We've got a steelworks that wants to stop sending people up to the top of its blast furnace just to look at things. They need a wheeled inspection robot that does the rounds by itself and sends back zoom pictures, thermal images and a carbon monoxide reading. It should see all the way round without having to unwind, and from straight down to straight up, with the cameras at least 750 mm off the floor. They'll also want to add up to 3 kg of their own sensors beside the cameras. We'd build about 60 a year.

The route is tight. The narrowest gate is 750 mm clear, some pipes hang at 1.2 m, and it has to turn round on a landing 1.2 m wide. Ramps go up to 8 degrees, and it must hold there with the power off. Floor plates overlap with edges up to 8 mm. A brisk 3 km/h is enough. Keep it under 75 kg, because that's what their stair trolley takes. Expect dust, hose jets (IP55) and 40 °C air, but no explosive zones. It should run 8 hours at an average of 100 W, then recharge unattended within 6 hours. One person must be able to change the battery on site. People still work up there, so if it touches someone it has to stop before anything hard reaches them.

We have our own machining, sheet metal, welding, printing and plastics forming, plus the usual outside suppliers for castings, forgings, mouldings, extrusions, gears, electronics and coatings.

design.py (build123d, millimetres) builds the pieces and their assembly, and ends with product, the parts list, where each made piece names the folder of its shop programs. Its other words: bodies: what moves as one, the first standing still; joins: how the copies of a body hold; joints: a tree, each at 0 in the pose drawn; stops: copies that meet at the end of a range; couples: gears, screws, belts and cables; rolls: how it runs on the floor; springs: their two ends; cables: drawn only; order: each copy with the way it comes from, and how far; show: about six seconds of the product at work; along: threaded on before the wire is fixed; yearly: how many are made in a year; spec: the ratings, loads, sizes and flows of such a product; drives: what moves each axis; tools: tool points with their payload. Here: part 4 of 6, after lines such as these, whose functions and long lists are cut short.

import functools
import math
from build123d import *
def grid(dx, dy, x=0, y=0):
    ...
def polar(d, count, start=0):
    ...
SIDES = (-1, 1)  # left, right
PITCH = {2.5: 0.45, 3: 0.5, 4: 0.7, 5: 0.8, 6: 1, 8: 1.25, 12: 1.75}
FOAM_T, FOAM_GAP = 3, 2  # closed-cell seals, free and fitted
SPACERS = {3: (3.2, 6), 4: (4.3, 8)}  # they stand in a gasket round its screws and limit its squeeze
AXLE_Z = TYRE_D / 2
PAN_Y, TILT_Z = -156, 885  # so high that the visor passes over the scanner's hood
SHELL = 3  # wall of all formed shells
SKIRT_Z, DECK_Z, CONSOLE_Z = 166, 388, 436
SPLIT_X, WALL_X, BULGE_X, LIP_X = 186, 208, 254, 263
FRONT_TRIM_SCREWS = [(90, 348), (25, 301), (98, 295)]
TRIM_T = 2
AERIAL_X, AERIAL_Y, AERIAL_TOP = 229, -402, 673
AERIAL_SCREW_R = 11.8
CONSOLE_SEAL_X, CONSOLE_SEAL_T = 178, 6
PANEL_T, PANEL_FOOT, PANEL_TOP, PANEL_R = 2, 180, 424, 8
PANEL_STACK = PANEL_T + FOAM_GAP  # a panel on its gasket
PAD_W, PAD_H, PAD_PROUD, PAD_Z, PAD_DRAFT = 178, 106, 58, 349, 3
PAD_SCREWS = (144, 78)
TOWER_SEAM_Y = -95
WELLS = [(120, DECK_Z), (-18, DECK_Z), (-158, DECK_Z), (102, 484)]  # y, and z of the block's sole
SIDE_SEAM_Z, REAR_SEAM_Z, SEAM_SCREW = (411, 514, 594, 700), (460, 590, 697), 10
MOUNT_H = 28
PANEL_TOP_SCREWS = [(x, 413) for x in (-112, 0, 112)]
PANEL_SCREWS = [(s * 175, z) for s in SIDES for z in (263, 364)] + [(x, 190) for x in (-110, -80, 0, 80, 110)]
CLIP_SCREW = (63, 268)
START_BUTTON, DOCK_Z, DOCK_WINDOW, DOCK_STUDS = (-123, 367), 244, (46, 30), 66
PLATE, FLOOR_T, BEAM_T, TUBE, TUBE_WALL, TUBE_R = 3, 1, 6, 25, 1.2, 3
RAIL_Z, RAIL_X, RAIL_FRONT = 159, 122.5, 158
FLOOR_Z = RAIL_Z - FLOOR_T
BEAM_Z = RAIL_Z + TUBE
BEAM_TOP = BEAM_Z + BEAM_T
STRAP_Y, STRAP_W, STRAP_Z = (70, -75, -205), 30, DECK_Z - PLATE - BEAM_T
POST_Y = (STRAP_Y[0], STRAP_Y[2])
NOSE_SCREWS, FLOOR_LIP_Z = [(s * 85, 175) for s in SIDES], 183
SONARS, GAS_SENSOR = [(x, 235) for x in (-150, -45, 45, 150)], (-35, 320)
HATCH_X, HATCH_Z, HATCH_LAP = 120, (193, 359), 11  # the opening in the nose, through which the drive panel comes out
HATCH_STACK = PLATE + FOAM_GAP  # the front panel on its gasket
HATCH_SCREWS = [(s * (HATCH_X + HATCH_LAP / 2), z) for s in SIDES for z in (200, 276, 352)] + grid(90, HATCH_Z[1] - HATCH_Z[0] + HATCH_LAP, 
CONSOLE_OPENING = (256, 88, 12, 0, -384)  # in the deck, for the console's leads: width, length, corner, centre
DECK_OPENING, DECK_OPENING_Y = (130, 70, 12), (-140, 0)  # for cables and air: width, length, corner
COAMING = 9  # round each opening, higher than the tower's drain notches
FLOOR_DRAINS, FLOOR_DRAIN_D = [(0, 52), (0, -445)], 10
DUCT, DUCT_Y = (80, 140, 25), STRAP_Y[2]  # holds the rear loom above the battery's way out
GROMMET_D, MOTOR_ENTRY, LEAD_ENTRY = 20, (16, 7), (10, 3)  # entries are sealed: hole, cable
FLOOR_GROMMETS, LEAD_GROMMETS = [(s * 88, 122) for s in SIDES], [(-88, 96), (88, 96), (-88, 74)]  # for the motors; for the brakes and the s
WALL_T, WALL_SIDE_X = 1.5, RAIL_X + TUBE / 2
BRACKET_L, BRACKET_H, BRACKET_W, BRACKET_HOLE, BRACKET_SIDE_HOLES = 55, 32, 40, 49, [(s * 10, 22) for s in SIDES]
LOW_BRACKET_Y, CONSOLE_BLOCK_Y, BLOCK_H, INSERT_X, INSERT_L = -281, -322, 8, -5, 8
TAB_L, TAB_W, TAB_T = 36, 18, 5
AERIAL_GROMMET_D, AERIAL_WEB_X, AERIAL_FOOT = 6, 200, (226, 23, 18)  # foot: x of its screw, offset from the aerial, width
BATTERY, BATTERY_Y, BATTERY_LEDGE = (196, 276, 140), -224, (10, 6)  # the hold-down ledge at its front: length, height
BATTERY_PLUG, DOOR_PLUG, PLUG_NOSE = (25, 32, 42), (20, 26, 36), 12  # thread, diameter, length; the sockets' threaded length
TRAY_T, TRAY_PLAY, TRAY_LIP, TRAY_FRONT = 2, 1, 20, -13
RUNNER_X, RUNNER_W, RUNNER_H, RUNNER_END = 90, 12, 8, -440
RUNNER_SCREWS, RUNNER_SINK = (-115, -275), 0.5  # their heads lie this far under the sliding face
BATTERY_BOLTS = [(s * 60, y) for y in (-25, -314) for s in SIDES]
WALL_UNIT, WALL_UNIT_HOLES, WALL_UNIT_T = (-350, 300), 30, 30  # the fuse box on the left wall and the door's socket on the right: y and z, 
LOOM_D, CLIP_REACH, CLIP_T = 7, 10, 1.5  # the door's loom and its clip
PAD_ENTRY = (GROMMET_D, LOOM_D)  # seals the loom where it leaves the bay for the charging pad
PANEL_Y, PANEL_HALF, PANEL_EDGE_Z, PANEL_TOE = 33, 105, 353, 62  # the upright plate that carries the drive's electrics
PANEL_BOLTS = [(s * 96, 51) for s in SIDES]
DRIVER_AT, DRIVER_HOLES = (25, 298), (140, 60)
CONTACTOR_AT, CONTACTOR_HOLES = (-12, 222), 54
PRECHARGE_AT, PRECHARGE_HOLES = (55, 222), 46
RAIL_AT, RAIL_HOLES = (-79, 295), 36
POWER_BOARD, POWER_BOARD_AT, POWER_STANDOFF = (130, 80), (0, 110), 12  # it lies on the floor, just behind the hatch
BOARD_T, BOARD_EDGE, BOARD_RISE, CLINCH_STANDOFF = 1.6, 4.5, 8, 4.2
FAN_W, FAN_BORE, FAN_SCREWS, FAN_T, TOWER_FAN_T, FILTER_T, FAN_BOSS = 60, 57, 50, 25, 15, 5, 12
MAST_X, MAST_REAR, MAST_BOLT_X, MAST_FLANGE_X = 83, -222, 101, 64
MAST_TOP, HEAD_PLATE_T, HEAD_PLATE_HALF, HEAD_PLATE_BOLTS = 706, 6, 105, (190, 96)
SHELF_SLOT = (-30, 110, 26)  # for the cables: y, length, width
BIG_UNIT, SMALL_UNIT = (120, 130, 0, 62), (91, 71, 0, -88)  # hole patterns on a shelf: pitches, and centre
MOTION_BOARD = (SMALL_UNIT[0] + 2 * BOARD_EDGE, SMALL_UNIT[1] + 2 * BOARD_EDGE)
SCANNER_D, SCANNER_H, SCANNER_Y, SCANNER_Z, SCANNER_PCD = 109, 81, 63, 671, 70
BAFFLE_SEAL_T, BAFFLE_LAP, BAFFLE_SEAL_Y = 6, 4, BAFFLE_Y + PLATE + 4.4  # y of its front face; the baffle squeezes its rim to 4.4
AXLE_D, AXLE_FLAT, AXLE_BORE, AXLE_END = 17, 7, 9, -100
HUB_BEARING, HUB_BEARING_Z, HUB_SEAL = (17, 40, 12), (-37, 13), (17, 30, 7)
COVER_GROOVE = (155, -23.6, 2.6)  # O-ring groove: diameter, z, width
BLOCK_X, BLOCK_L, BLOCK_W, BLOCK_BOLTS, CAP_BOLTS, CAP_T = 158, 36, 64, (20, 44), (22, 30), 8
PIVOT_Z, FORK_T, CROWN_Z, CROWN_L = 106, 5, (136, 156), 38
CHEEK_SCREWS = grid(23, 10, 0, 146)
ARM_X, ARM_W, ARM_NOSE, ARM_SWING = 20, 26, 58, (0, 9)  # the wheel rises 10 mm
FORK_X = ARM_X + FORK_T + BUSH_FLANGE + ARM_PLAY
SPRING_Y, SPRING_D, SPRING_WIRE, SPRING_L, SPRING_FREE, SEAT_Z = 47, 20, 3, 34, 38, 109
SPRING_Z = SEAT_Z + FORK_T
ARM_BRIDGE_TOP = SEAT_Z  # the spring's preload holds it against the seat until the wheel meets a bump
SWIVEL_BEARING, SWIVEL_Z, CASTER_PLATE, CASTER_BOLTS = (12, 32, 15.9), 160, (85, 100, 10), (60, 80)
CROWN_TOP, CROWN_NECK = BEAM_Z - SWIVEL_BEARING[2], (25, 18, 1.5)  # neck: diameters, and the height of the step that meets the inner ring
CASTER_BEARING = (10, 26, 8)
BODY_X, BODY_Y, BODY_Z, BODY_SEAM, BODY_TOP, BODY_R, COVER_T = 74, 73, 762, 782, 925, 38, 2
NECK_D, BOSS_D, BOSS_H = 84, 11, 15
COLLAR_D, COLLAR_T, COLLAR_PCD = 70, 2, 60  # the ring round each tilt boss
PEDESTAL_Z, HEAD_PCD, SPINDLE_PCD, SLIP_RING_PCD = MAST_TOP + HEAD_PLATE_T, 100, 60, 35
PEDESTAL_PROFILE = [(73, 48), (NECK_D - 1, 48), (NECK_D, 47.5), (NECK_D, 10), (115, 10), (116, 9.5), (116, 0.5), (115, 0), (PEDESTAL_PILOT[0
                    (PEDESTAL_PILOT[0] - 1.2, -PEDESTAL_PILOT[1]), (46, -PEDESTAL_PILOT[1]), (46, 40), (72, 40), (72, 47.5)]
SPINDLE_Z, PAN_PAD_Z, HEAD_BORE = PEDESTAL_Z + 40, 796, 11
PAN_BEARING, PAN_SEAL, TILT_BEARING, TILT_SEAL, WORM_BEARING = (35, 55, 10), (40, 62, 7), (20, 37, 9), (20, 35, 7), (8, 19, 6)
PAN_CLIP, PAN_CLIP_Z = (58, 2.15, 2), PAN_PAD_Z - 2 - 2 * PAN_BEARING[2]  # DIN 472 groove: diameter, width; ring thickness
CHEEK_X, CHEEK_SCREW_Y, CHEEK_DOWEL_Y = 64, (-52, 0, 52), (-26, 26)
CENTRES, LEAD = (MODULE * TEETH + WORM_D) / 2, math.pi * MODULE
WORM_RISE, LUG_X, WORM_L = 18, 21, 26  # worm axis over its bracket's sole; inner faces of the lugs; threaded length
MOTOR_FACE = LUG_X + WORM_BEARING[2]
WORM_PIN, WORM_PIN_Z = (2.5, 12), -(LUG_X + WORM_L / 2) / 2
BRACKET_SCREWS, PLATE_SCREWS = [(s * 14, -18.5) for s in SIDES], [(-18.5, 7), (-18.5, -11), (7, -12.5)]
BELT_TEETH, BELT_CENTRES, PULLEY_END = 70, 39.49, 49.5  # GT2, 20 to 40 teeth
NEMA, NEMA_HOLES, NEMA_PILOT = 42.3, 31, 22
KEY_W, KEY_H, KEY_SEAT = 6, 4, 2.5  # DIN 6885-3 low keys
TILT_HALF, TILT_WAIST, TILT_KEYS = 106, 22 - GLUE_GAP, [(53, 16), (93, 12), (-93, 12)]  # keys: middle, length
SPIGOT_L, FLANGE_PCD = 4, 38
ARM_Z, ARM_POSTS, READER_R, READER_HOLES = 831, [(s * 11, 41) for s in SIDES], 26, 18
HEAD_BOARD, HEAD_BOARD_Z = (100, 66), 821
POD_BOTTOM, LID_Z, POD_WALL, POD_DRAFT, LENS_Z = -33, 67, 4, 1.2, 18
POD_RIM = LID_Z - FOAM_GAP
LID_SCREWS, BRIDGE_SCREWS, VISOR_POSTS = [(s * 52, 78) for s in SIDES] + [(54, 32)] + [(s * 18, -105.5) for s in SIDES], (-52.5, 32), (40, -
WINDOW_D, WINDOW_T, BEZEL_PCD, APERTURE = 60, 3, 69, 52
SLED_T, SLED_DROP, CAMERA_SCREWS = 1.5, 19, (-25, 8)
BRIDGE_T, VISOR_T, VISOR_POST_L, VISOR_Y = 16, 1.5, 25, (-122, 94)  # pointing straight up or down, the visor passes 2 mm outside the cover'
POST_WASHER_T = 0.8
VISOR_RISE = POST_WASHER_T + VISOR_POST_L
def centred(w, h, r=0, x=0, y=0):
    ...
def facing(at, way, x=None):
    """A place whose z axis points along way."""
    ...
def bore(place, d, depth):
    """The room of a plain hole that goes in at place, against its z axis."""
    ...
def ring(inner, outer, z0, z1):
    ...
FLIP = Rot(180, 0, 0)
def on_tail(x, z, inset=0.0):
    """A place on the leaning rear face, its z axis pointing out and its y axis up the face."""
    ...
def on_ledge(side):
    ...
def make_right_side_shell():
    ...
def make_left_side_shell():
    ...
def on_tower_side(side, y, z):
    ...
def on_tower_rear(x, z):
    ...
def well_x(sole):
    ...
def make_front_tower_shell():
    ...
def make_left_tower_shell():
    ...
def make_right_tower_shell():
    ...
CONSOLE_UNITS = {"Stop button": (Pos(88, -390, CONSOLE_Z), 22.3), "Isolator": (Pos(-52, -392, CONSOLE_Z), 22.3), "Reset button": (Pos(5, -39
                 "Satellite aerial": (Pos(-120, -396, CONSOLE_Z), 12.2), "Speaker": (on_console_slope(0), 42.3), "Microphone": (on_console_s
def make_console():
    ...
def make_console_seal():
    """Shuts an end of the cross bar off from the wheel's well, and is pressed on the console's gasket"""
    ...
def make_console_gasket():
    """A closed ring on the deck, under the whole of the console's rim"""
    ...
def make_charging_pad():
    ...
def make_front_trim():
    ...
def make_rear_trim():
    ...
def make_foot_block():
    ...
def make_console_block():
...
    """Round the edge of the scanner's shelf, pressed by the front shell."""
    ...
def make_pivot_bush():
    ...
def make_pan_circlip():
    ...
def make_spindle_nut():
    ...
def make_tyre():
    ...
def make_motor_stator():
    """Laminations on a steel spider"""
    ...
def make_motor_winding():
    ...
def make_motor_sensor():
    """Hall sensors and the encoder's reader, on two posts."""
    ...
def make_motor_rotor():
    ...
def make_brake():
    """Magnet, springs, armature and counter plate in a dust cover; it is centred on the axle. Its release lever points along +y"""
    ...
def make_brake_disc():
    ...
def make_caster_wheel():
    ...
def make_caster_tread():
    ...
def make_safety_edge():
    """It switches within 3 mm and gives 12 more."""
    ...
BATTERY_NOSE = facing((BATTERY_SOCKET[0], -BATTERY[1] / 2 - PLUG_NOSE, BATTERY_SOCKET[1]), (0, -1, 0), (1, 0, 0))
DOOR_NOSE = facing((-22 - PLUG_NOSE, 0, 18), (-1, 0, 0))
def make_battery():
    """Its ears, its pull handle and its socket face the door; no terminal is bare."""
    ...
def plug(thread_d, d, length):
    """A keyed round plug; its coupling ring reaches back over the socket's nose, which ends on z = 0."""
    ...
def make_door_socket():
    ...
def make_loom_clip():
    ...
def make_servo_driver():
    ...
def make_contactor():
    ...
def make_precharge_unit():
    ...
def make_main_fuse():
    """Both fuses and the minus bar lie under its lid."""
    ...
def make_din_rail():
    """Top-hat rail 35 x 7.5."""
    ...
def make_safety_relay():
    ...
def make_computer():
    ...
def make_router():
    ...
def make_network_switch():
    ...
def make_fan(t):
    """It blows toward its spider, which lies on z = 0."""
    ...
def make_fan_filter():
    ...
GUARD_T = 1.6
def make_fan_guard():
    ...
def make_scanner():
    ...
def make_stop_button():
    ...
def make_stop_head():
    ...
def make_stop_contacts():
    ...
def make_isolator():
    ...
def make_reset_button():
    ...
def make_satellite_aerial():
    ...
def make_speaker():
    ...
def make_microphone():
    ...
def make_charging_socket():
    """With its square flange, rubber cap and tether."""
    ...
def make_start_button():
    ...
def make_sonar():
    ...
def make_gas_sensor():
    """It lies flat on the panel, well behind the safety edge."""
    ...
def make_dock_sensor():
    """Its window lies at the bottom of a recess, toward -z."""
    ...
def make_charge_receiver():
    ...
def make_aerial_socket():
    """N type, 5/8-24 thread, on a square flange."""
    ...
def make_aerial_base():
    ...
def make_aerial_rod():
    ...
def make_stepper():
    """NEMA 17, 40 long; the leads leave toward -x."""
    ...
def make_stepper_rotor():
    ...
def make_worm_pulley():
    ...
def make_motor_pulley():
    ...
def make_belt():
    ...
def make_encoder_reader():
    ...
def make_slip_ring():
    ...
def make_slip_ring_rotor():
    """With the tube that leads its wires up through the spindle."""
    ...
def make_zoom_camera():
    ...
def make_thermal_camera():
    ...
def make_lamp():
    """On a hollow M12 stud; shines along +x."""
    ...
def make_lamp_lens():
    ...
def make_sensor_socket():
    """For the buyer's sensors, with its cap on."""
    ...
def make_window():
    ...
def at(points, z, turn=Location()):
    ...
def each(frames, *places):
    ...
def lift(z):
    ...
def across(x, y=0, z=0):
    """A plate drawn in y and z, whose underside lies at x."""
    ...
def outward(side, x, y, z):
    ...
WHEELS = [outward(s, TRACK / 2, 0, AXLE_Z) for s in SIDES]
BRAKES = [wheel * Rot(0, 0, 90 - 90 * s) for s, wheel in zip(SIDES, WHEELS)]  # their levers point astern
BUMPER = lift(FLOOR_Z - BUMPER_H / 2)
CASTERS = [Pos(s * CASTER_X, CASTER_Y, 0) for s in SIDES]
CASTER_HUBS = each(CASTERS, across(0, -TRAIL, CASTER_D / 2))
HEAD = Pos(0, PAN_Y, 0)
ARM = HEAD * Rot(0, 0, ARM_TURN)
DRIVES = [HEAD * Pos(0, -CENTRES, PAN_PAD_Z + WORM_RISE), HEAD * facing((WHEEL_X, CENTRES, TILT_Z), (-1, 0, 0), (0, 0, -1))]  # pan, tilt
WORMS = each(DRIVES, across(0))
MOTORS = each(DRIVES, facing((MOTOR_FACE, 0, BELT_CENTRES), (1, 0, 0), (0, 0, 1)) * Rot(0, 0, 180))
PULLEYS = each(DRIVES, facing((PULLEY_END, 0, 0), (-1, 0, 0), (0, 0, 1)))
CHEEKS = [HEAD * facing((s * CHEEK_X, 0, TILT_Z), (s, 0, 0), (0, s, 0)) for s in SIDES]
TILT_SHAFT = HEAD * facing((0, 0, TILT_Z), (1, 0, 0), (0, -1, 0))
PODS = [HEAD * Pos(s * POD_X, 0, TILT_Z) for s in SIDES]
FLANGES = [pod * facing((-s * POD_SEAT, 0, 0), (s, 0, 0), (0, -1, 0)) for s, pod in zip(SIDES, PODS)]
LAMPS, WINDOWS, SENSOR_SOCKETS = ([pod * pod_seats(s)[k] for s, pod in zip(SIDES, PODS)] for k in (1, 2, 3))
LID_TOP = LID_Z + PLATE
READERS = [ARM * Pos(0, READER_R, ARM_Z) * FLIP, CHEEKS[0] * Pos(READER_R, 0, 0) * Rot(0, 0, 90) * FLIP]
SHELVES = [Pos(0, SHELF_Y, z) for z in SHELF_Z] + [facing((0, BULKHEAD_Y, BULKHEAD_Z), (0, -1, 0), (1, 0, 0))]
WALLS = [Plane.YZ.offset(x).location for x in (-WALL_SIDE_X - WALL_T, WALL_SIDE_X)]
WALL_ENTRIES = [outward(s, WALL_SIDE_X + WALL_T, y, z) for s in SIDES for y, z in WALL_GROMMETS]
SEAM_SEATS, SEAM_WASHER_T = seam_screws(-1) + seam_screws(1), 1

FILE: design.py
TAIL, PAD, DOCK = on_tail(0, SKIRT_Z), on_tail(0, PAD_Z), on_tail(0, DOCK_Z, PANEL_T) * FLIP
LEDGES = [on_ledge(s) for s in SIDES]
STOP = CONSOLE_UNITS["Stop button"][0]
POWER_AT = Pos(*POWER_BOARD_AT, FLOOR_Z + POWER_STANDOFF)
MOTION_AT = SHELVES[0] * Pos(*SMALL_UNIT[2:], BOARD_RISE)
HEAD_BOARD_AT = HEAD * across(BOARD_RISE - CHEEK_X, 0, HEAD_BOARD_Z)
FOOT_BLOCKS = [Pos(s * well_x(sole), y, sole) * Rot(0, 0, 90 - 90 * s) for s in SIDES for y, sole in WELLS]
CONSOLE_BLOCKS = [Pos(s * CONSOLE_BLOCK_X, CONSOLE_BLOCK_Y, DECK_Z) * Rot(0, 0, 90 - 90 * s) for s in SIDES]
SEAM_TABS = [p * lift(-SHELL - TAB_T) for p in [on_tower_side(s, TOWER_SEAM_Y, z) for s in SIDES for z in SIDE_SEAM_Z] + [on_tower_rear(0, z) for z in REAR_SEAM_Z] + [on_tail(x - SEAM_SCREW, z, PANEL_STACK) for x, z in PANEL_TOP_SCREWS]]
BRACKETS = [p for s in SIDES for p in [*[Pos(s * (WALL_X - SHELL), y, STRAP_Z) * Rot(0, 0, 90 + 90 * s) for y in STRAP_Y[1:]], Pos(s * (BULGE_X - SHELL), LOW_BRACKET_Y, BEAM_TOP) * Rot(0, 0, 90 + 90 * s) * FLIP]]
BRACKETS += [Pos(s * MAST_X, *WELLS[3]) * Rot(0, 0, 90 - 90 * s) for s in SIDES]
MOUNT_HOLES = polar(2 * AERIAL_SCREW_R, 4, 45)
DOWELS = [*each([HEAD], *at(CHEEK_DOWELS, BODY_SEAM - 8)), *each(CHEEKS[1:], *at(TILT_DOWELS, CHEEK_T - 16)), *at(HEAD_PLATE_DOWELS, PEDESTAL_Z - 16)]
BATTERY_AT = Pos(0, BATTERY_Y, BATTERY_Z)
FUSE_BOX, DOOR_SOCKET = (facing((s * WALL_SIDE_X, *WALL_UNIT), (-s, 0, 0), (0, 1, 0)) for s in SIDES)
CLIP = on_tail(*CLIP_SCREW, PANEL_T) * FLIP
FAN, TOWER_FAN = AIR_BOX_BACK * lift(-FILTER_T - FAN_T), RISER_FOOT * lift(-PLATE) * FLIP
FAN_GUARDS = [FAN * FLIP, TOWER_FAN * lift(TOWER_FAN_T)]


def on_lids(holes, z):
    return [pod * place for s, pod in zip(SIDES, PODS) for place in at(holes(s), z)]


# Fasteners: standard, thread, length, places. A screw comes in against its place's z axis.
# Each one that goes into metal has a locking patch, and loose nuts have a nylon insert.
SCREWS = {
    "Axle block bolt": ("ISO4762", 8, 20, at(AXLE_BOLTS, BEAM_TOP)),
    "Axle cap screw": ("ISO4762", 6, 18, [p for s in SIDES for p in at(grid(*CAP_BOLTS, s * BLOCK_X), AXLE_Z - AXLE_FLAT - CAP_T, FLIP)]),  # 4 N m
    "Hub screw": ("ISO4762", 4, 50, each(WHEELS, *at(wheel_holes(), -30, FLIP))),
    "Brake screw": ("ISO4762", 5, 45, [outward(s, BLOCK_X - BLOCK_L / 2, y, AXLE_Z + z) * FLIP for s in SIDES for y, z in BRAKE_SCREWS]),
    "Caster bolt": ("ISO4762", 8, 16, at(SWIVEL_BOLTS, BEAM_TOP)),
    "King bolt": ("ISO4762", 12, 35, each(CASTERS, lift(BEAM_Z))),
    "Fork screw": ("ISO4762", 5, 12, each(CASTERS, *[outward(s, FORK_X + FORK_T, y, z) for s in SIDES for y, z in CHEEK_SCREWS])),
    "Spring rod": ("ISO4017", 6, 50, each(CASTERS, Pos(0, SPRING_Y, ARM_BRIDGE_TOP - BEAM_T) * FLIP)),
    "Caster axle screw": ("ISO7380", 6, 12, each(CASTER_HUBS, lift(ARM_X + FORK_T + 1.6))),
    "Bumper screw": ("ISO4762", 5, 12, at(BUMPER_HOLES, RAIL_Z)),
    "Battery bolt": ("ISO4762", 6, 10, at(BATTERY_BOLTS, TRAY_Z)),
    "Battery screw": ("ISO4762", 5, 10, each(EAR_SEATS, lift(PLATE))),
    "Runner screw": ("ISO10642", 3, 12, at(RUNNER_HOLES, BATTERY_Z - RUNNER_SINK)),
    "Wall screw": ("ISO7380", 4, 10, each([FUSE_BOX, DOOR_SOCKET], *at(pair(WALL_UNIT_HOLES), -WALL_T, FLIP))),
    "Clip screw": ("ISO7380", 4, 10, [on_tail(*CLIP_SCREW)]),
    "Drive panel bolt": ("ISO4017", 6, 10, at(PANEL_BOLTS, BEAM_TOP + PLATE)),
    "Driver screw": ("ISO7380", 4, 8, [on_panel(*p) * lift(3 if k < 8 else 1) for k, p in enumerate(PANEL_UNIT_HOLES)]),
    "Board screw": ("ISO7380", 3, 6, [p for board, size in ((POWER_AT, POWER_BOARD), (MOTION_AT, MOTION_BOARD), (HEAD_BOARD_AT, HEAD_BOARD)) for p in each([board], *at(board_holes(size), BOARD_T))]),
    "Deck screw": ("ISO7380", 4, 8, [on_nose(*p) for p in NOSE_SCREWS] + at(DOOR_TABS, DECK_Z)),
    "Front panel screw": ("ISO10642", 3, 12, [on_nose(*p, -HATCH_STACK) for p in HATCH_SCREWS]),
    "Fan screw": ("ISO7380", 4, 40, each(FAN_GUARDS[:1], *at(grid(FAN_SCREWS, FAN_SCREWS), GUARD_T))),
    "Tower fan screw": ("ISO7380", 4, 25, each(FAN_GUARDS[1:], *at(grid(FAN_SCREWS, FAN_SCREWS), GUARD_T))),
    "Console screw": ("ISO7380", 4, 10, at(CONSOLE_SCREWS, DECK_Z - PLATE, FLIP)),
    "Bracket screw": ("ISO4762", 5, 8, at(BRACKET_BOLTS, STRAP_Z - PLATE, FLIP)),
    "Skirt screw": ("ISO4762", 4, 12, at(LOW_BOLTS, BEAM_Z, FLIP)),
    "Trim screw": ("ISO7380", 3, 10, [outward(s, BULGE_X + TRIM_T, y, z) for s in SIDES for y, z in FRONT_TRIM_SCREWS]),
    "Mount screw": ("ISO4762", 3, 16, each(LEDGES, *at(MOUNT_HOLES, 4))),
    "Mast bolt": ("ISO4762", 6, 12, at(MAST_BOLTS, DECK_Z + PLATE)),
    "Mast screw": ("ISO7380", 4, 8, [outward(s, MAST_X + inset, y, z) for s in SIDES for points, inset in ((SHELF_SIDE_SCREWS, 0), (WELL_BRACKET_SCREWS, PLATE)) for y, z in points]),
    "Computer screw": ("ISO7380", 4, 8, each(SHELVES[:2], *at(grid(*BIG_UNIT), 3))),
    "Switch screw": ("ISO7380", 3, 6, each(SHELVES[1:2], *at(grid(*SMALL_UNIT), 3))),
    "Scanner screw": ("ISO4762", 4, 10, at([(x, SCANNER_Y + y) for x, y in polar(SCANNER_PCD, 3, 90)], SCANNER_Z - PLATE, FLIP)),
    "Scanner shelf screw": ("ISO7380", 4, 8, at(SCANNER_SHELF_HOLES, SCANNER_Z)),
    "Head plate screw": ("ISO4762", 5, 12, at(HEAD_PLATE_SCREWS, MAST_TOP - PLATE, FLIP)),
    "Head bolt": ("ISO4762", 6, 16, each([HEAD], *at(polar(HEAD_PCD, 4, 45), MAST_TOP, FLIP))),
    "Well screw": ("ISO4762", 4, 14, each(FOOT_BLOCKS, lift(BLOCK_H))),
    "Seam screw": ("ISO7380", 4, 10, each(SEAM_SEATS, lift(0.85 * SEAM_WASHER_T))),
    "Rear panel screw": ("ISO7380", 4, 10, [on_tail(*p) for p in PANEL_SCREWS]),
    "Rear top screw": ("ISO7380", 4, 12, [on_tail(*p) for p in PANEL_TOP_SCREWS]),
    "Pad screw": ("ISO7380", 4, 10, each([PAD], *at(grid(*PAD_SCREWS), -PANEL_T, FLIP), *at(grid(*PAD_SCREWS), PAD_PROUD))),
    "Spindle screw": ("ISO4762", 5, 16, each([HEAD], *at(polar(SPINDLE_PCD, 4), PEDESTAL_Z + 31, FLIP))),
    "Slip ring screw": ("ISO7380", 3, 8, each([HEAD], *at(polar(SLIP_RING_PCD, 3, 15), SPINDLE_Z - 2.4, FLIP))),
    "Pan drive screw": ("ISO4762", 5, 30, each([HEAD], *at(PAN_BRACKET_HOLES, BODY_Z + 12, FLIP))),
    "Tilt drive screw": ("ISO7380", 5, 16, each(CHEEKS[1:], *at(TILT_BRACKET_HOLES, CHEEK_T - CHEEK_COUNTERBORE[1]))),
    "Motor screw": ("ISO7380", 3, 6, each(MOTORS, *at(grid(NEMA_HOLES, NEMA_HOLES), PLATE))),
    "Motor plate screw": ("ISO7380", 3, 8, each(WORMS, *at(PLATE_SCREWS, MOTOR_FACE + PLATE))),
    "Worm pulley screw": ("ISO4026", 4, 5, each(PULLEYS, facing((0, WORM_FLAT + 5, 3.5), (0, 1, 0)))),
    "Motor pulley screw": ("ISO4026", 3, 5, each(PULLEYS, facing((BELT_CENTRES, 2 + 5, 3.5), (0, 1, 0)))),
    "Reader screw": ("ISO7380", 3, 12, each(READERS, *at(pair(READER_HOLES), 8))),
    "Encoder arm screw": ("ISO7380", 3, 8, each([ARM], *at(ARM_POSTS, ARM_Z + PLATE))),
    "Body screw": ("ISO7380", 4, 30, each([HEAD], *at(CHEEK_FEET, BODY_Z, FLIP))),
    "Cover screw": ("ISO7380", 4, 25, each([HEAD], *at(COVER_BOSSES, BODY_SEAM + BOSS_H))),
    "Collar screw": ("ISO7380", 3, 6, each(CHEEKS, *at(COLLAR_HOLES, CHEEK_T + COLLAR_T))),
    "Flange screw": ("ISO10642", 4, 16, each(FLANGES, *at(polar(FLANGE_PCD, 4, 45), -10, FLIP))),
    "Flange set screw": ("ISO4026", 5, 12, each(FLANGES, facing((10 + KEY_H - KEY_SEAT + 12, 0, -5), (1, 0, 0)))),
    "Bezel screw": ("ISO7380", 3, 12, each(WINDOWS, *at(polar(BEZEL_PCD, 4, 45), 7))),
    "Camera screw": ("ISO7380", 3, 6, each(PODS, *at([(0, y) for y in CAMERA_SCREWS], LID_Z - SLED_DROP + SLED_T))),
    "Lid screw": ("ISO7380", 3, 10, on_lids(lid_holes, LID_TOP)),
    "Bridge screw": ("ISO10642", 4, 30, each([HEAD], *at(BRIDGE_HOLES, TILT_Z + LID_TOP + BRIDGE_T))),
    "Visor screw": ("ISO7380", 4, 8, each([HEAD], *at(VISOR_HOLES, TILT_Z + LID_TOP + VISOR_RISE + VISOR_T))),
}
TRIM_NUTS = [outward(s, BULGE_X - SHELL, y, z) * FLIP for s in SIDES for y, z in FRONT_TRIM_SCREWS]
MOUNT_NUTS = each(LEDGES, *at(MOUNT_HOLES, -SHELL - PLATE, FLIP))
DOCK_NUTS = each([DOCK], *at(pair(DOCK_STUDS), 3))
SLED_NUTS = each(PODS, *at([(0, y) for y in VISOR_POSTS], LID_Z - SLED_T, FLIP))
SMALL_CLINCH_NUTS = [on_nose(*p, PLATE) * FLIP for p in HATCH_SCREWS] + at(RUNNER_HOLES, BEAM_TOP, FLIP)
NOSE_UNITS = [on_nose(x, z, -HATCH_STACK * (abs(x) < HATCH_X)) for x, z in (*SONARS, GAS_SENSOR)]


def behind(*names):
    return [CONSOLE_UNITS[name][0] * lift(-SHELL - PANEL_T * (name in SWITCHES[:2])) * FLIP for name in names]


PANEL_NUTS = [*behind("Reset button", "Microphone", "Charging socket"), on_tail(*START_BUTTON, PANEL_T) * FLIP, *[on_nose(*p, PLATE) * FLIP for p in SONARS[::3]], *[on_nose(*p, -FOAM_GAP) * FLIP for p in (*SONARS[1:3], GAS_SENSOR)]]
# Self-clinching nuts, by the sheet that carries them
CLINCHED = {
    "Floor-1": [on_nose(*p, PLATE + FLOOR_T) * FLIP for p in NOSE_SCREWS],
    "Door frame-1": [on_tail(*p, PANEL_STACK + PLATE) * FLIP for p in PANEL_SCREWS] + at(DOOR_TABS, DECK_Z - 2 * PLATE, FLIP),
    "Deck-1": at(DECK_WELLS, DECK_Z - PLATE, FLIP),
    "Drive panel-1": [on_panel(*p, -1) for p in PANEL_UNIT_HOLES],
    **{f"{hand} mast side-1": at([p for p in SCANNER_SHELF_HOLES if s * p[0] > 0], SCANNER_Z - 2 * PLATE, FLIP) + [outward(s, MAST_X - PLATE, *p) * FLIP for p in WELL_BRACKET_SCREWS] for hand, s in zip(("Left", "Right"), SIDES)},
    **{f"Shelf-{k}": [shelf * place * lift(-PLATE) * FLIP for place in SHELF_LIP_HOLES + at(grid(*BIG_UNIT), 0) * (k < 3)] for k, shelf in enumerate(SHELVES, 1)},
    **{f"Shell bracket-{k}": [BRACKETS[k - 1] * Pos(BRACKET_HOLE, 0, -PLATE) * FLIP] for k in (3, 6, 7, 8)},
    **{f"Aerial plate-{k}": at([p], BEAM_TOP + PLATE) for k, p in enumerate(LOW_BOLTS[1::2], 1)},
}
CLINCH_NUTS = [place for places in CLINCHED.values() for place in places]


def screws(name):
    standard, d, length, places = SCREWS[name]
    return placed({"ISO4762": cap_screw, "ISO7380": button_screw, "ISO10642": sunk_screw, "ISO4026": set_screw, "ISO4017": hex_screw}[standard](d, length), places)


def placed(shape, places):
    return [place * shape for place in places]


if __name__ == "__main__":
    assembly = Compound(children=[
        Location() * make_floor(),  # Floor-1
        *placed(make_rail(), [facing((s * RAIL_X, 0, RAIL_Z + TUBE / 2), (0, 1, 0), (0, 0, 1)) for s in SIDES]),  # Rail
        lift(BEAM_Z) * make_axle_beam(),  # Axle beam-1
        lift(BEAM_Z) * make_caster_beam(),  # Caster beam-1
        *placed(make_post(), [Pos(s * RAIL_X, y, BEAM_Z) for s in SIDES for y in POST_Y]),  # Post
        *placed(make_top_rail(), [facing((s * RAIL_X, STRAP_Y[2] - STRAP_W / 2, STRAP_Z - TUBE / 2), (0, 1, 0), (0, 0, 1)) for s in SIDES]),  # Top rail
        *placed(make_deck_strap(), [Pos(0, y, STRAP_Z) for y in STRAP_Y]),  # Deck strap
        Location() * make_door_frame(),  # Door frame-1
        *placed(ring(4, 8, 0, SEAM_WASHER_T), SEAM_SEATS),  # Seam washer
        *placed(make_splash_wall(), WALLS),  # Splash wall
        *placed(cable_entry(WALL_T, *LEAD_ENTRY), WALL_ENTRIES),  # Wall grommet
        BUMPER * make_bumper_rail(),  # Bumper rail-1
        BUMPER * make_safety_edge(),  # Safety edge-1
        *placed(make_axle_block(), [Pos(s * BLOCK_X, 0, AXLE_Z) for s in SIDES]),  # Axle block
        *placed(make_axle_cap(), [Pos(s * BLOCK_X, 0, AXLE_Z - AXLE_FLAT - CAP_T) for s in SIDES]),  # Axle cap
        *placed(make_axle(), WHEELS),  # Axle
        *placed(make_axle_grommet(), each(WHEELS, lift(AXLE_END))),  # Axle grommet
        *placed(key(16), each(WHEELS, AXLE_KEYSEAT[0] * lift(-KEY_SEAT))),  # Stator key
        *placed(make_motor_stator(), WHEELS),  # Motor stator
        *placed(make_motor_winding(), WHEELS),  # Motor winding
        *placed(make_motor_sensor(), WHEELS),  # Motor sensor board
        *placed(make_motor_rotor(), WHEELS),  # Motor rotor
        *placed(sleeve(50, 62, 2.5), each(WHEELS, lift(-25))),  # Wheel encoder ring
        *placed(make_hub_shell(), WHEELS),  # Hub shell
        *placed(make_hub_cover(), WHEELS),  # Hub cover
        *placed(inner_ring(*HUB_BEARING), each(WHEELS, *map(lift, HUB_BEARING_Z))),  # Hub bearing inner
        *placed(outer_ring(*HUB_BEARING), each(WHEELS, *map(lift, HUB_BEARING_Z))),  # Hub bearing outer
        *placed(lip_seal(*HUB_SEAL), each(WHEELS, lift(-45))),  # Hub seal
        *placed(o_ring(COVER_GROOVE[0], 2), each(WHEELS, lift(COVER_GROOVE[1] + COVER_GROOVE[2] / 2))),  # Hub O-ring
        *placed(make_tyre(), WHEELS),  # Tyre
        *placed(make_wheel_face(), WHEELS),  # Wheel face
        *placed(make_hub_cap(), WHEELS),  # Hub cap
        *placed(make_brake(), BRAKES),  # Brake
        *placed(make_brake_disc(), BRAKES),  # Brake disc
        *placed(make_swivel_housing(), CASTERS),  # Swivel housing
        *placed(inner_ring(*SWIVEL_BEARING), each(CASTERS, lift(CROWN_TOP))),  # Swivel bearing inner
        *placed(outer_ring(*SWIVEL_BEARING), each(CASTERS, lift(CROWN_TOP))),  # Swivel bearing outer
        *placed(make_crown(), CASTERS),  # Crown
        *placed(make_fork_cheek(), each(CASTERS, across(-FORK_X - FORK_T), across(FORK_X))),  # Fork cheek
        *placed(make_spring_seat(), each(CASTERS, lift(SEAT_Z))),  # Spring seat
        *placed(make_pivot_stub(), each(CASTERS, *[outward(s, FORK_X + FORK_T, 0, PIVOT_Z) for s in SIDES])),  # Pivot stub
        *placed(make_swing_arm(), each(CASTERS, across(-ARM_X - FORK_T), across(ARM_X))),  # Swing arm
        *placed(make_arm_bridge(), each(CASTERS, lift(ARM_BRIDGE_TOP - BEAM_T))),  # Arm bridge
        *placed(make_pivot_bush(), each(CASTERS, *[outward(s, ARM_X + FORK_T, 0, PIVOT_Z) for s in SIDES])),  # Pivot bush
        *placed(make_caster_spring(), each(CASTERS, Pos(0, SPRING_Y, SPRING_Z))),  # Caster spring
        *placed(make_spring_cap(), each(CASTERS, Pos(0, SPRING_Y, SPRING_Z + SPRING_L))),  # Spring cap
        *placed(make_caster_axle(), each(CASTER_HUBS, lift(-ARM_X - FORK_T) * FLIP)),  # Caster axle
        *placed(sleeve(6.4, 18, 1.6), each(CASTER_HUBS, lift(ARM_X + FORK_T))),  # Caster axle washer
        *placed(make_caster_wheel(), CASTER_HUBS),  # Caster wheel
        *placed(make_caster_tread(), CASTER_HUBS),  # Caster tread
        *placed(inner_ring(*CASTER_BEARING), each(CASTER_HUBS, lift(-16), lift(8))),  # Caster bearing inner
        *placed(outer_ring(*CASTER_BEARING), each(CASTER_HUBS, lift(-16), lift(8))),  # Caster bearing outer
        *placed(sleeve(10.2, 14, 16), each(CASTER_HUBS, lift(-8))),  # Bearing spacer
        *placed(sleeve(10.2, 14, 4), each(CASTER_HUBS, lift(-ARM_X), lift(16))),  # Wheel spacer
        Location() * make_battery_tray(),  # Battery tray-1
        *placed(clinch_nut(5), each(EAR_SEATS, lift(-TRAY_T) * FLIP)),  # Tray nut
        *placed(make_battery_runner(), [across(s * RUNNER_X - RUNNER_W / 2) for s in SIDES]),  # Battery runner
        BATTERY_AT * make_battery(),  # Battery-1
        BATTERY_AT * BATTERY_NOSE * plug(*BATTERY_PLUG),  # Battery plug-1
        FUSE_BOX * make_main_fuse(),  # Main fuse-1
        DOOR_SOCKET * make_door_socket(),  # Door socket-1
        DOOR_SOCKET * DOOR_NOSE * plug(*DOOR_PLUG),  # Door plug-1
        Location() * make_drive_panel(),  # Drive panel-1
        Pos(0, PANEL_Y, PANEL_EDGE_Z) * make_panel_trim(),  # Panel trim-1
        Pos(0, DUCT_Y, STRAP_Z) * make_cable_duct(),  # Cable duct-1

        on_panel(*DRIVER_AT) * make_servo_driver(),  # Servo driver-1
        on_panel(*CONTACTOR_AT) * make_contactor(),  # Contactor-1
        on_panel(*PRECHARGE_AT) * make_precharge_unit(),  # Precharge unit-1
        on_panel(*RAIL_AT) * make_din_rail(),  # DIN rail-1
        on_panel(*RAIL_AT) * make_safety_relay(),  # Safety relay-1
        *placed(sleeve(3, CLINCH_STANDOFF, POWER_STANDOFF), at(POWER_BOARD_HOLES, FLOOR_Z)),  # Clinch standoff
        POWER_AT * make_power_board(),  # Power board-1
        *placed(cable_entry(FLOOR_T, *MOTOR_ENTRY), at(FLOOR_GROMMETS, RAIL_Z)),  # Floor grommet
        *placed(cable_entry(FLOOR_T, *LEAD_ENTRY), at(LEAD_GROMMETS, RAIL_Z)),  # Lead grommet
        *placed(make_drain_valve(), at(FLOOR_DRAINS, RAIL_Z)),  # Floor drain
        Location() * make_deck(),  # Deck-1
        *placed(edge_trim(centred(*DECK_OPENING), COAMING), [Pos(0, y, DECK_Z) for y in DECK_OPENING_Y]),  # Deck trim
        lift(DECK_Z) * edge_trim(centred(*CONSOLE_OPENING), COAMING),  # Console trim-1
        *placed(clinch_nut(4), CLINCH_NUTS),  # Clinch nut
        *placed(clinch_nut(3), SMALL_CLINCH_NUTS),  # Small clinch nut
        Location() * make_front_panel(),  # Front panel-1
        on_nose(0, 0, FOAM_T - FOAM_GAP) * make_hatch_gasket(),  # Hatch gasket-1
        *placed(finished(ring(*SPACERS[3], 0, FOAM_GAP)), [on_nose(*p) for p in HATCH_SCREWS]),  # Hatch spacer
        *placed(make_sonar(), NOSE_UNITS[:4]),  # Sonar
        NOSE_UNITS[4] * make_gas_sensor(),  # Gas sensor-1
        Location() * make_air_box(),  # Air box-1
        Location() * make_air_riser(),  # Air riser-1
        *placed(finished(ring(4, 5, -INSERT_L, 0)), FAN_INSERTS),  # Fan insert
        FAN * lift(FAN_T) * make_fan_filter(),  # Air filter-1
        FAN * make_fan(FAN_T),  # Fan-1
        TOWER_FAN * make_fan(TOWER_FAN_T),  # Tower fan-1
        *placed(make_fan_guard(), FAN_GUARDS),  # Fan guard
        Location() * make_console(),  # Console-1
        lift(DECK_Z) * make_console_gasket(),  # Console gasket-1
        *placed(make_console_seal(), [across(-CONSOLE_SEAL_X - CONSOLE_SEAL_T), across(CONSOLE_SEAL_X)]),  # Console seal
        *placed(make_console_block(), CONSOLE_BLOCKS),  # Console block
        *placed(finished(ring(4, 5, -INSERT_L, 0)), each(CONSOLE_BLOCKS, Pos(INSERT_X, 0, 0) * FLIP)),  # Console insert
        lift(CONSOLE_Z - SHELL - PANEL_T) * make_switch_plate(),  # Switch plate-1
        STOP * make_stop_button(),  # Stop button-1
        STOP * make_stop_head(),  # Stop head-1
        STOP * make_stop_contacts(),  # Stop contacts-1
        CONSOLE_UNITS["Isolator"][0] * make_isolator(),  # Isolator-1
        CONSOLE_UNITS["Reset button"][0] * make_reset_button(),  # Reset button-1
        CONSOLE_UNITS["Satellite aerial"][0] * make_satellite_aerial(),  # Satellite aerial-1
        CONSOLE_UNITS["Speaker"][0] * make_speaker(),  # Speaker-1
        CONSOLE_UNITS["Microphone"][0] * make_microphone(),  # Microphone-1
        CONSOLE_UNITS["Charging socket"][0] * make_charging_socket(),  # Charging socket-1
        *placed(nut(22, 25, 3), behind("Stop button", "Isolator")),  # Switch nut
        *placed(nut(16, 19, 2.5), PANEL_NUTS),  # Panel nut
        *placed(nut(12, 14, 2), behind("Satellite aerial")),  # Dome nut
        *placed(nut(42, 46, 4), behind("Speaker")),  # Speaker nut
        Location() * make_left_side_shell(),  # Left side shell-1
        Location() * make_right_side_shell(),  # Right side shell-1
        *placed(make_shell_bracket(), BRACKETS),  # Shell bracket
        *placed(make_flank_stay(), [Pos(0, STRAP_Y[0], 0) * Rot(0, 0, 90 - 90 * s) for s in SIDES]),  # Flank stay
        *placed(make_front_trim(), [across(-BULGE_X - TRIM_T), across(BULGE_X)]),  # Front trim
        *placed(make_rear_trim(), [across(-BULGE_X - TRIM_T), across(BULGE_X)]),  # Rear trim
        *placed(nylon_nut(3), TRIM_NUTS + MOUNT_NUTS + DOCK_NUTS),  # Small nut
        *placed(make_aerial_mount(), LEDGES),  # Aerial mount
        *placed(make_aerial_plate(), [Pos(0, AERIAL_Y, 0) * Rot(0, 0, 90 - 90 * s) for s in SIDES]),  # Aerial plate
        *placed(grommet(PLATE, AERIAL_GROMMET_D, 4, 9.5), each(LEDGES, lift(-SHELL))),  # Aerial grommet
        *placed(make_aerial_socket(), each(LEDGES, lift(MOUNT_H))),  # Aerial socket
        *placed(make_aerial_base(), each(LEDGES, lift(MOUNT_H))),  # Aerial base
        *placed(make_aerial_rod(), each(LEDGES, lift(MOUNT_H))),  # Aerial rod
        TAIL * make_rear_panel(),  # Rear panel-1
        TAIL * lift(-PANEL_T - FOAM_T) * make_door_gasket(),  # Door gasket-1
        *placed(finished(ring(*SPACERS[4], 0, FOAM_GAP)), [on_tail(*p, PANEL_STACK) for p in PANEL_SCREWS + PANEL_TOP_SCREWS]),  # Door spacer
        TAIL * lift(-PANEL_STACK) * make_tail_skirt(),  # Tail skirt-1
        CLIP * make_loom_clip(),  # Loom clip-1
        CLIP * lift(CLIP_T) * nylon_nut(4),  # Clip nut-1
        on_tail(*START_BUTTON) * make_start_button(),  # Start button-1
        *placed(finished(bore((0, 0, 10), 3, 10)), each([DOCK], *at(pair(DOCK_STUDS), -PANEL_T))),  # Dock stud
        DOCK * make_dock_sensor(),  # Dock sensor-1
        PAD * cable_entry(PANEL_T, *PAD_ENTRY),  # Pad grommet-1
        *placed(standoff(4, PAD_PROUD - SHELL), each([PAD], *at(grid(*PAD_SCREWS), 0))),  # Pad standoff
        PAD * make_charging_pad(),  # Charging pad-1
        PAD * lift(PAD_PROUD - SHELL) * FLIP * make_charge_receiver(),  # Charge receiver-1
        Location() * make_left_mast_side(),  # Left mast side-1
        Location() * make_right_mast_side(),  # Right mast side-1
        *placed(make_shelf(), SHELVES),  # Shelf
        *placed(edge_trim(centred(*SHELF_SLOT[1:], SHELF_SLOT[2] / 2)), each(SHELVES[:2], Pos(0, SHELF_SLOT[0], 0))),  # Shelf trim
        SHELVES[0] * Pos(*BIG_UNIT[2:]) * make_computer(),  # Computer-1
        SHELVES[1] * Pos(*BIG_UNIT[2:]) * make_router(),  # Router-1
        SHELVES[1] * Pos(*SMALL_UNIT[2:]) * make_network_switch(),  # Network switch-1
        *placed(standoff(3, BOARD_RISE, 6), each([MOTION_AT], *at(board_holes(MOTION_BOARD), -BOARD_RISE)) + each([HEAD_BOARD_AT], *at(board_holes(HEAD_BOARD), -BOARD_RISE))),  # Board standoff
        MOTION_AT * make_motion_board(),  # Motion board-1
        Location() * make_scanner_shelf(),  # Scanner shelf-1
        Location() * make_shelf_seal(),  # Shelf seal-1
        facing((0, BAFFLE_SEAL_Y, 0), (0, -1, 0), (1, 0, 0)) * make_baffle_seal(),  # Baffle seal-1
        Pos(0, SCANNER_Y, SCANNER_Z) * make_scanner(),  # Scanner-1
        Pos(0, SCANNER_Y, SCANNER_Z + 20) * sleeve(SCANNER_D - 8, SCANNER_D - 1, 48),  # Scanner window-1
        *placed(clinch_nut(5), at(HEAD_PLATE_SCREWS, PEDESTAL_Z)),  # Mast nut
        HEAD * lift(MAST_TOP) * make_head_plate(),  # Head plate-1
        Location() * make_front_tower_shell(),  # Front tower shell-1
        Location() * make_left_tower_shell(),  # Left tower shell-1
        Location() * make_right_tower_shell(),  # Right tower shell-1
        *placed(make_foot_block(), FOOT_BLOCKS),  # Foot block
        *placed(make_seam_tab(), SEAM_TABS),  # Seam tab
        HEAD * lift(PEDESTAL_Z) * make_pedestal(),  # Pedestal-1
        HEAD * lift(PEDESTAL_Z + PEDESTAL_PROFILE[3][1]) * make_neck_seal(),  # Neck seal-1
        HEAD * lift(SPINDLE_Z) * make_pan_spindle(),  # Pan spindle-1
        HEAD * lift(SPINDLE_Z) * make_slip_ring(),  # Slip ring-1
        HEAD * lift(SPINDLE_Z) * make_slip_ring_rotor(),  # Slip ring rotor-1
        HEAD * make_pan_base(),  # Pan base-1
        *placed(dowel(16), DOWELS),  # Dowel
        *placed(dowel(40), each([HEAD], *at(PAN_DOWELS, BODY_Z))),  # Long dowel
        HEAD * lift(BODY_Z + 1) * lip_seal(*PAN_SEAL),  # Pan seal-1
        *placed(inner_ring(*PAN_BEARING), [HEAD * lift(PAN_PAD_Z - 2 - k * PAN_BEARING[2]) for k in (1, 2)]),  # Pan bearing inner
        *placed(outer_ring(*PAN_BEARING), [HEAD * lift(PAN_PAD_Z - 2 - k * PAN_BEARING[2]) for k in (1, 2)]),  # Pan bearing outer
        HEAD * lift(PAN_CLIP_Z - PAN_CLIP[2]) * make_pan_circlip(),  # Pan circlip-1
        HEAD * lift(PAN_PAD_Z - 2) * sleeve(20.2, 40, 2),  # Spindle washer-1
        *placed(key(16), [HEAD * lift(SPINDLE_Z) * SPINDLE_KEYSEAT[0] * lift(-KEY_SEAT), TILT_SHAFT * TILT_KEYSEATS[0][0] * lift(-KEY_SEAT)]),  # Wheel key
        *placed(make_worm_wheel(), each(DRIVES, Pos(0, CENTRES, 0) * Rot(0, 0, 90))),  # Worm wheel
        HEAD * lift(PAN_NUT_Z) * make_spindle_nut(),  # Spindle nut-1
        HEAD * lift(PAN_NUT_Z + 6) * sleeve(18, 41, 5),  # Pan encoder ring-1
        TILT_SHAFT * lift(1.5 - CHEEK_X) * sleeve(22, 41, 5),  # Tilt encoder ring-1
        *placed(make_encoder_reader(), READERS),  # Encoder reader
        *placed(standoff(3, ARM_Z - PAN_PAD_Z, 6), each([ARM], *at(ARM_POSTS, PAN_PAD_Z))),  # Arm standoff
        ARM * lift(ARM_Z) * make_encoder_arm(),  # Encoder arm-1
        *placed(make_worm_bracket(), DRIVES),  # Worm bracket
        *placed(make_worm_shaft(), WORMS),  # Worm shaft
        *placed(make_worm(), WORMS),  # Worm
        *placed(sleeve(1.5, *WORM_PIN), each(WORMS, WORM_PIN_AT * FLIP)),  # Worm pin
        *placed(inner_ring(*WORM_BEARING), each(WORMS, lift(-MOTOR_FACE), lift(LUG_X))),  # Worm bearing inner
        *placed(outer_ring(*WORM_BEARING), each(WORMS, lift(-MOTOR_FACE), lift(LUG_X))),  # Worm bearing outer
        *placed(make_motor_plate(), each(WORMS, lift(MOTOR_FACE))),  # Motor plate
        *placed(make_stepper(), MOTORS),  # Stepper
        *placed(make_stepper_rotor(), MOTORS),  # Stepper rotor
        *placed(make_worm_pulley(), PULLEYS),  # Worm pulley
        *placed(make_motor_pulley(), each(PULLEYS, Pos(BELT_CENTRES, 0, 0))),  # Motor pulley
        *placed(make_belt(), each(PULLEYS, lift(11.5))),  # Belt
        CHEEKS[0] * make_left_head_cheek(),  # Left head cheek-1
        CHEEKS[1] * make_right_head_cheek(),  # Right head cheek-1
        *placed(make_cheek_collar(), each(CHEEKS, lift(CHEEK_T))),  # Cheek collar
        *placed(inner_ring(*TILT_BEARING), CHEEKS),  # Tilt bearing inner
        *placed(outer_ring(*TILT_BEARING), CHEEKS),  # Tilt bearing outer
        *placed(lip_seal(*TILT_SEAL), each(CHEEKS, lift(CHEEK_BOSS[1] - 0.5) * FLIP)),  # Tilt seal
        HEAD_BOARD_AT * make_head_board(),  # Head board-1
        HEAD * make_head_cover(),  # Head cover-1
        *placed(make_cover_boss(), each([HEAD], *at(COVER_BOSSES, BODY_SEAM))),  # Cover boss
        *placed(make_cheek_foam(), each([HEAD], *at(pair(CHEEK_X + BODY_X), 0))),  # Cheek foam
        *placed(make_sill_foam(), [HEAD * Pos(0, s * (BODY_Y - 3), BODY_SEAM) for s in SIDES]),  # Sill foam
        TILT_SHAFT * make_tilt_shaft(),  # Tilt shaft-1
        *placed(key(TILT_KEYS[1][1]), [TILT_SHAFT * place * lift(-KEY_SEAT) for place, _, _ in TILT_KEYSEATS[:0:-1]]),  # Flange key
        *placed(make_tilt_flange(), FLANGES),  # Tilt flange
        PODS[0] * make_left_camera_housing(),  # Left camera housing-1
        PODS[1] * make_right_camera_housing(),  # Right camera housing-1
        *placed(o_ring(20, 2), each(FLANGES, lift(SPIGOT_L + 1.5))),  # Shaft O-ring
        *placed(o_ring(56, 2), each(WINDOWS, lift(0.8))),  # Window O-ring
        WINDOWS[0] * lift(1.6) * make_window(),  # Glass window-1
        WINDOWS[1] * lift(1.6) * make_window(),  # Germanium window-1
        *placed(make_bezel(), WINDOWS),  # Bezel
        *placed(make_lamp(), LAMPS),  # Lamp
        *placed(make_lamp_lens(), LAMPS),  # Lamp lens
        *placed(make_sensor_socket(), SENSOR_SOCKETS),  # Sensor socket
        *placed(make_lid_gasket(), [PODS[0] * lift(POD_RIM + FOAM_T) * Rot(0, 180, 0), PODS[1] * lift(POD_RIM)]),  # Lid gasket
        *placed(sleeve(*SPACERS[3], FOAM_GAP), on_lids(lid_holes, POD_RIM)),  # Lid spacer
        *placed(sleeve(*SPACERS[4], FOAM_GAP), on_lids(bridge_holes, POD_RIM)),  # Bridge spacer
        *placed(make_housing_lid(), [PODS[0] * lift(LID_TOP) * Rot(0, 180, 0), PODS[1] * lift(LID_Z)]),  # Housing lid
        *placed(make_camera_sled(), each(PODS, lift(LID_Z))),  # Camera sled
        PODS[0] * lift(LID_Z - SLED_DROP) * make_zoom_camera(),  # Zoom camera-1
        PODS[1] * lift(LID_Z - SLED_DROP) * make_thermal_camera(),  # Thermal camera-1
        *placed(sleeve(4.3, 9, POST_WASHER_T), each([HEAD], *at(VISOR_HOLES, TILT_Z + LID_TOP))),  # Post washer
        *placed(standoff(4, VISOR_POST_L, 12), each([HEAD], *at(VISOR_HOLES, TILT_Z + LID_TOP + POST_WASHER_T))),  # Visor post
        *placed(nylon_nut(4), SLED_NUTS),  # Sled nut
        HEAD * lift(TILT_Z + LID_TOP) * make_bridge(),  # Bridge-1
        HEAD * lift(TILT_Z + LID_TOP) * make_visor(),  # Visor-1
        *screws("Axle block bolt"),  # Axle block bolt
        *screws("Axle cap screw"),  # Axle cap screw
        *screws("Hub screw"),  # Hub screw
        *screws("Brake screw"),  # Brake screw
        *screws("Caster bolt"),  # Caster bolt
        *screws("King bolt"),  # King bolt
        *screws("Fork screw"),  # Fork screw
        *screws("Spring rod"),  # Spring rod
        *screws("Caster axle screw"),  # Caster axle screw
        *screws("Bumper screw"),  # Bumper screw
        *screws("Battery bolt"),  # Battery bolt
        *screws("Battery screw"),  # Battery screw
        *screws("Runner screw"),  # Runner screw
        *screws("Wall screw"),  # Wall screw
        *screws("Clip screw"),  # Clip screw
        *screws("Drive panel bolt"),  # Drive panel bolt
        *screws("Driver screw"),  # Driver screw
        *screws("Board screw"),  # Board screw
        *screws("Deck screw"),  # Deck screw
        *screws("Front panel screw"),  # Front panel screw
        *screws("Fan screw"),  # Fan screw
        *screws("Tower fan screw"),  # Tower fan screw
        *screws("Console screw"),  # Console screw
        *screws("Bracket screw"),  # Bracket screw
        *screws("Skirt screw"),  # Skirt screw
        *screws("Trim screw"),  # Trim screw
        *screws("Mount screw"),  # Mount screw
        *screws("Mast bolt"),  # Mast bolt
        *screws("Mast screw"),  # Mast screw
        *screws("Computer screw"),  # Computer screw
        *screws("Switch screw"),  # Switch screw
        *screws("Scanner screw"),  # Scanner screw
        *screws("Scanner shelf screw"),  # Scanner shelf screw
        *screws("Head plate screw"),  # Head plate screw
        *screws("Head bolt"),  # Head bolt
        *screws("Well screw"),  # Well screw
        *screws("Seam screw"),  # Seam screw
        *screws("Rear panel screw"),  # Rear panel screw
        *screws("Rear top screw"),  # Rear top screw
        *screws("Pad screw"),  # Pad screw
        *screws("Spindle screw"),  # Spindle screw
        *screws("Slip ring screw"),  # Slip ring screw
        *screws("Pan drive screw"),  # Pan drive screw
        *screws("Tilt drive screw"),  # Tilt drive screw
        *screws("Motor screw"),  # Motor screw
        *screws("Motor plate screw"),  # Motor plate screw
        *screws("Worm pulley screw"),  # Worm pulley screw
        *screws("Motor pulley screw"),  # Motor pulley screw
        *screws("Reader screw"),  # Reader screw
        *screws("Encoder arm screw"),  # Encoder arm screw
        *screws("Body screw"),  # Body screw
        *screws("Cover screw"),  # Cover screw
        *screws("Collar screw"),  # Collar screw
        *screws("Flange screw"),  # Flange screw
        *screws("Flange set screw"),  # Flange set screw
        *screws("Bezel screw"),  # Bezel screw
        *screws("Camera screw"),  # Camera screw
        *screws("Lid screw"),  # Lid screw
        *screws("Bridge screw"),  # Bridge screw
        *screws("Visor screw"),  # Visor screw
    ])


# ---- The product


def copies(name, first, last=None):
    return [f"{name}-{k}" for k in range(first, (last or first) + 1)]


def share(k, *names):
    """Of two like sets, the copies of set k (1 or 2). A name may come with its count a set."""
    return [c for n in names for name, count in [(n, 1) if isinstance(n, str) else n] for c in copies(name, (k - 1) * count + 1, k * count)]


def every(*names):
    return [c for name in names for c in copies(name, 1, len(SCREWS[name][3]))]


def point(place, x=0, y=0, z=0):
    return [round(v, 4) for v in (place * Pos(x, y, z)).position]


def way(place, x=0, y=0, z=1):
    return [round(a - b, 4) for a, b in zip((place * Pos(x, y, z)).position, place.position)]


def put(names, towards=None, travel=30):
    step = {"put": [names] if isinstance(names, str) else names}
    return {**step, "from": list(towards), "travel": travel} if towards else step


def run_in(name, places, first=1, last=None, travel=12):
    """Steps that bring copies in along their own z axes, those of one direction together."""
    steps = {}
    for k in range(first, (last or len(places)) + 1):
        steps.setdefault(tuple(way(places[k - 1])), []).append(f"{name}-{k}")
    return [put(names, towards, travel) for towards, names in steps.items()]


def drive_from_side(name):
    """Screws that are brought in from the robot's side, and driven along their axes."""
    _, _, length, places = SCREWS[name]
    return [{"put": [f"{name}-{k}"], "path": [way(place, z=length + 3), [math.copysign(90, place.position.X), 0, 0]]} for k, place in enumerate(places, 1)]


def drive(name, first=1, last=None):
    return run_in(name, SCREWS[name][3], first, last, SCREWS[name][2] + 3)


def drive_set(name, k):
    count = len(SCREWS[name][3]) // 2
    return drive(name, (k - 1) * count + 1, k * count)


def group(name, *steps):
    return {"group": name, "steps": list(steps)}


def nuts_of(host):
    """The numbers of a sheet's first and last clinch nut."""
    last = sum(map(len, list(CLINCHED.values())[:list(CLINCHED).index(host) + 1]))
    return last - len(CLINCHED[host]) + 1, last


def clinched(host):
    return [put(host), *run_in("Clinch nut", CLINCH_NUTS, *nuts_of(host))]


def made(material, finish, *names):
    return {name: {"folder": name.lower().replace(" ", "_"), "material": material, "finish": finish} for name in names}


def bought(what, material, finish, grams, *threads):
    return {"bought": what, "material": material, "finish": finish, "grams": grams, **({"threads": list(threads)} if threads else {})}


def thread(male, d, pitch, start, end):
    start, end = ((0, 0, p) if isinstance(p, (int, float)) else p for p in (start, end))
    return {"male": male, "d": d, "pitch": pitch, "from": list(start), "to": list(end)}


def panel_nut(d, pitch, flats, high, grams):
    return bought(f"thin panel nut M{d}x{pitch}, hexagon {flats}, {high} thick", "brass", "nickel", grams, thread(False, d, pitch, 0, high))


def hex_standoff(d, length, stud, grams):
    return bought(f"male-female hexagon standoff M{d} x {length} + {stud}", "brass", "nickel", grams, thread(True, d, PITCH[d], 0, -stud), thread(False, d, PITCH[d], length, length - min(length - 1.5, 10)))


def bearing(name, what, grams=None):
    return {f"{name} bearing {part}": bought(what, "bearing steel", "ground steel", round(grams * f)) if grams else {"bought": what} for part, f in (("inner", 0.35), ("outer", 0.65))}


def seal(size, grams):
    return bought("rotary shaft seal {} x {} x {}, type A, fkm".format(*size), "rubber FKM", "black rubber", grams)


WHITE, BLACK, GREY = "#f2f3f5 paint", "black paint", "#4a5058 paint"

HUB_MOTOR = "frameless outer-rotor servo motor 158 x 22, 24 V 200 W, 8 N m rated, 20 N m peak, Hall sensors and 1024-line encoder"
STEPPER = "hybrid stepper motor NEMA 17, 40 long, 5 mm D shaft, 0.42 N m, 1.7 A"
BRAKE = "spring-applied brake 94 x 25, 10 N m, 24 V, 20 W to release and 5 W to hold open, IP55, hexagon hub 44, with hand release"
STOP_BUTTON = "mushroom emergency stop switch for a 22 mm hole, 40 mm head, twist release, 2 NC, 24 V 3 A"
CASTER_WHEEL = "castor wheel 140 x 35, polyurethane tread on a nylon hub, seats for 6000 bearings"
SCANNER = "16-line laser scanner 109 x 81, 12 V 12 W, Ethernet, IP67, with its lead and a seal in its base"
SLIP_RING = "capsule slip ring 22 mm, 18 ways of 2 A, for two Ethernet links, with lead tube"
AERIAL = "glass-fibre rod aerial 20 x 350, 5G and Wi-Fi, N plug"
LAMP = "LED spot lamp 24 V 5 W, IP67, on a hollow M12 stud"
CAMERA_THREADS = [thread(False, 3, 0.5, (0, y, 0), (0, y, -6)) for y in CAMERA_SCREWS]
WALL_UNIT_THREADS = [thread(False, 4, 0.7, (x, y, 0), (x, y, 10)) for x, y in pair(WALL_UNIT_HOLES)]
PIECES = {
    **made("ABS", "#f2f3f5 plastic", "Left side shell", "Right side shell", "Front tower shell", "Left tower shell", "Right tower shell", "Console", "Charging pad", "Foot block", "Console block", "Tail skirt"),
    **made("acrylic", "#0b3fc4 plastic", "Front trim", "Rear trim"),
    **made("mild steel S235", BLACK, "Floor", "Rail", "Post", "Top rail", "Axle beam", "Caster beam", "Deck strap", "Door frame"),
    **made("mild steel S235", GREY, "Fork cheek", "Spring seat", "Swing arm", "Arm bridge"),
    **made("mild steel S235", "zinc steel", "Axle cap", "Motor plate"),
    **made("steel C45", "blackened steel", "Axle", "Pivot stub", "Worm shaft"),
    **made("stainless steel 303", "stainless steel", "Caster axle", "Spring cap", "Pan spindle", "Tilt shaft"),
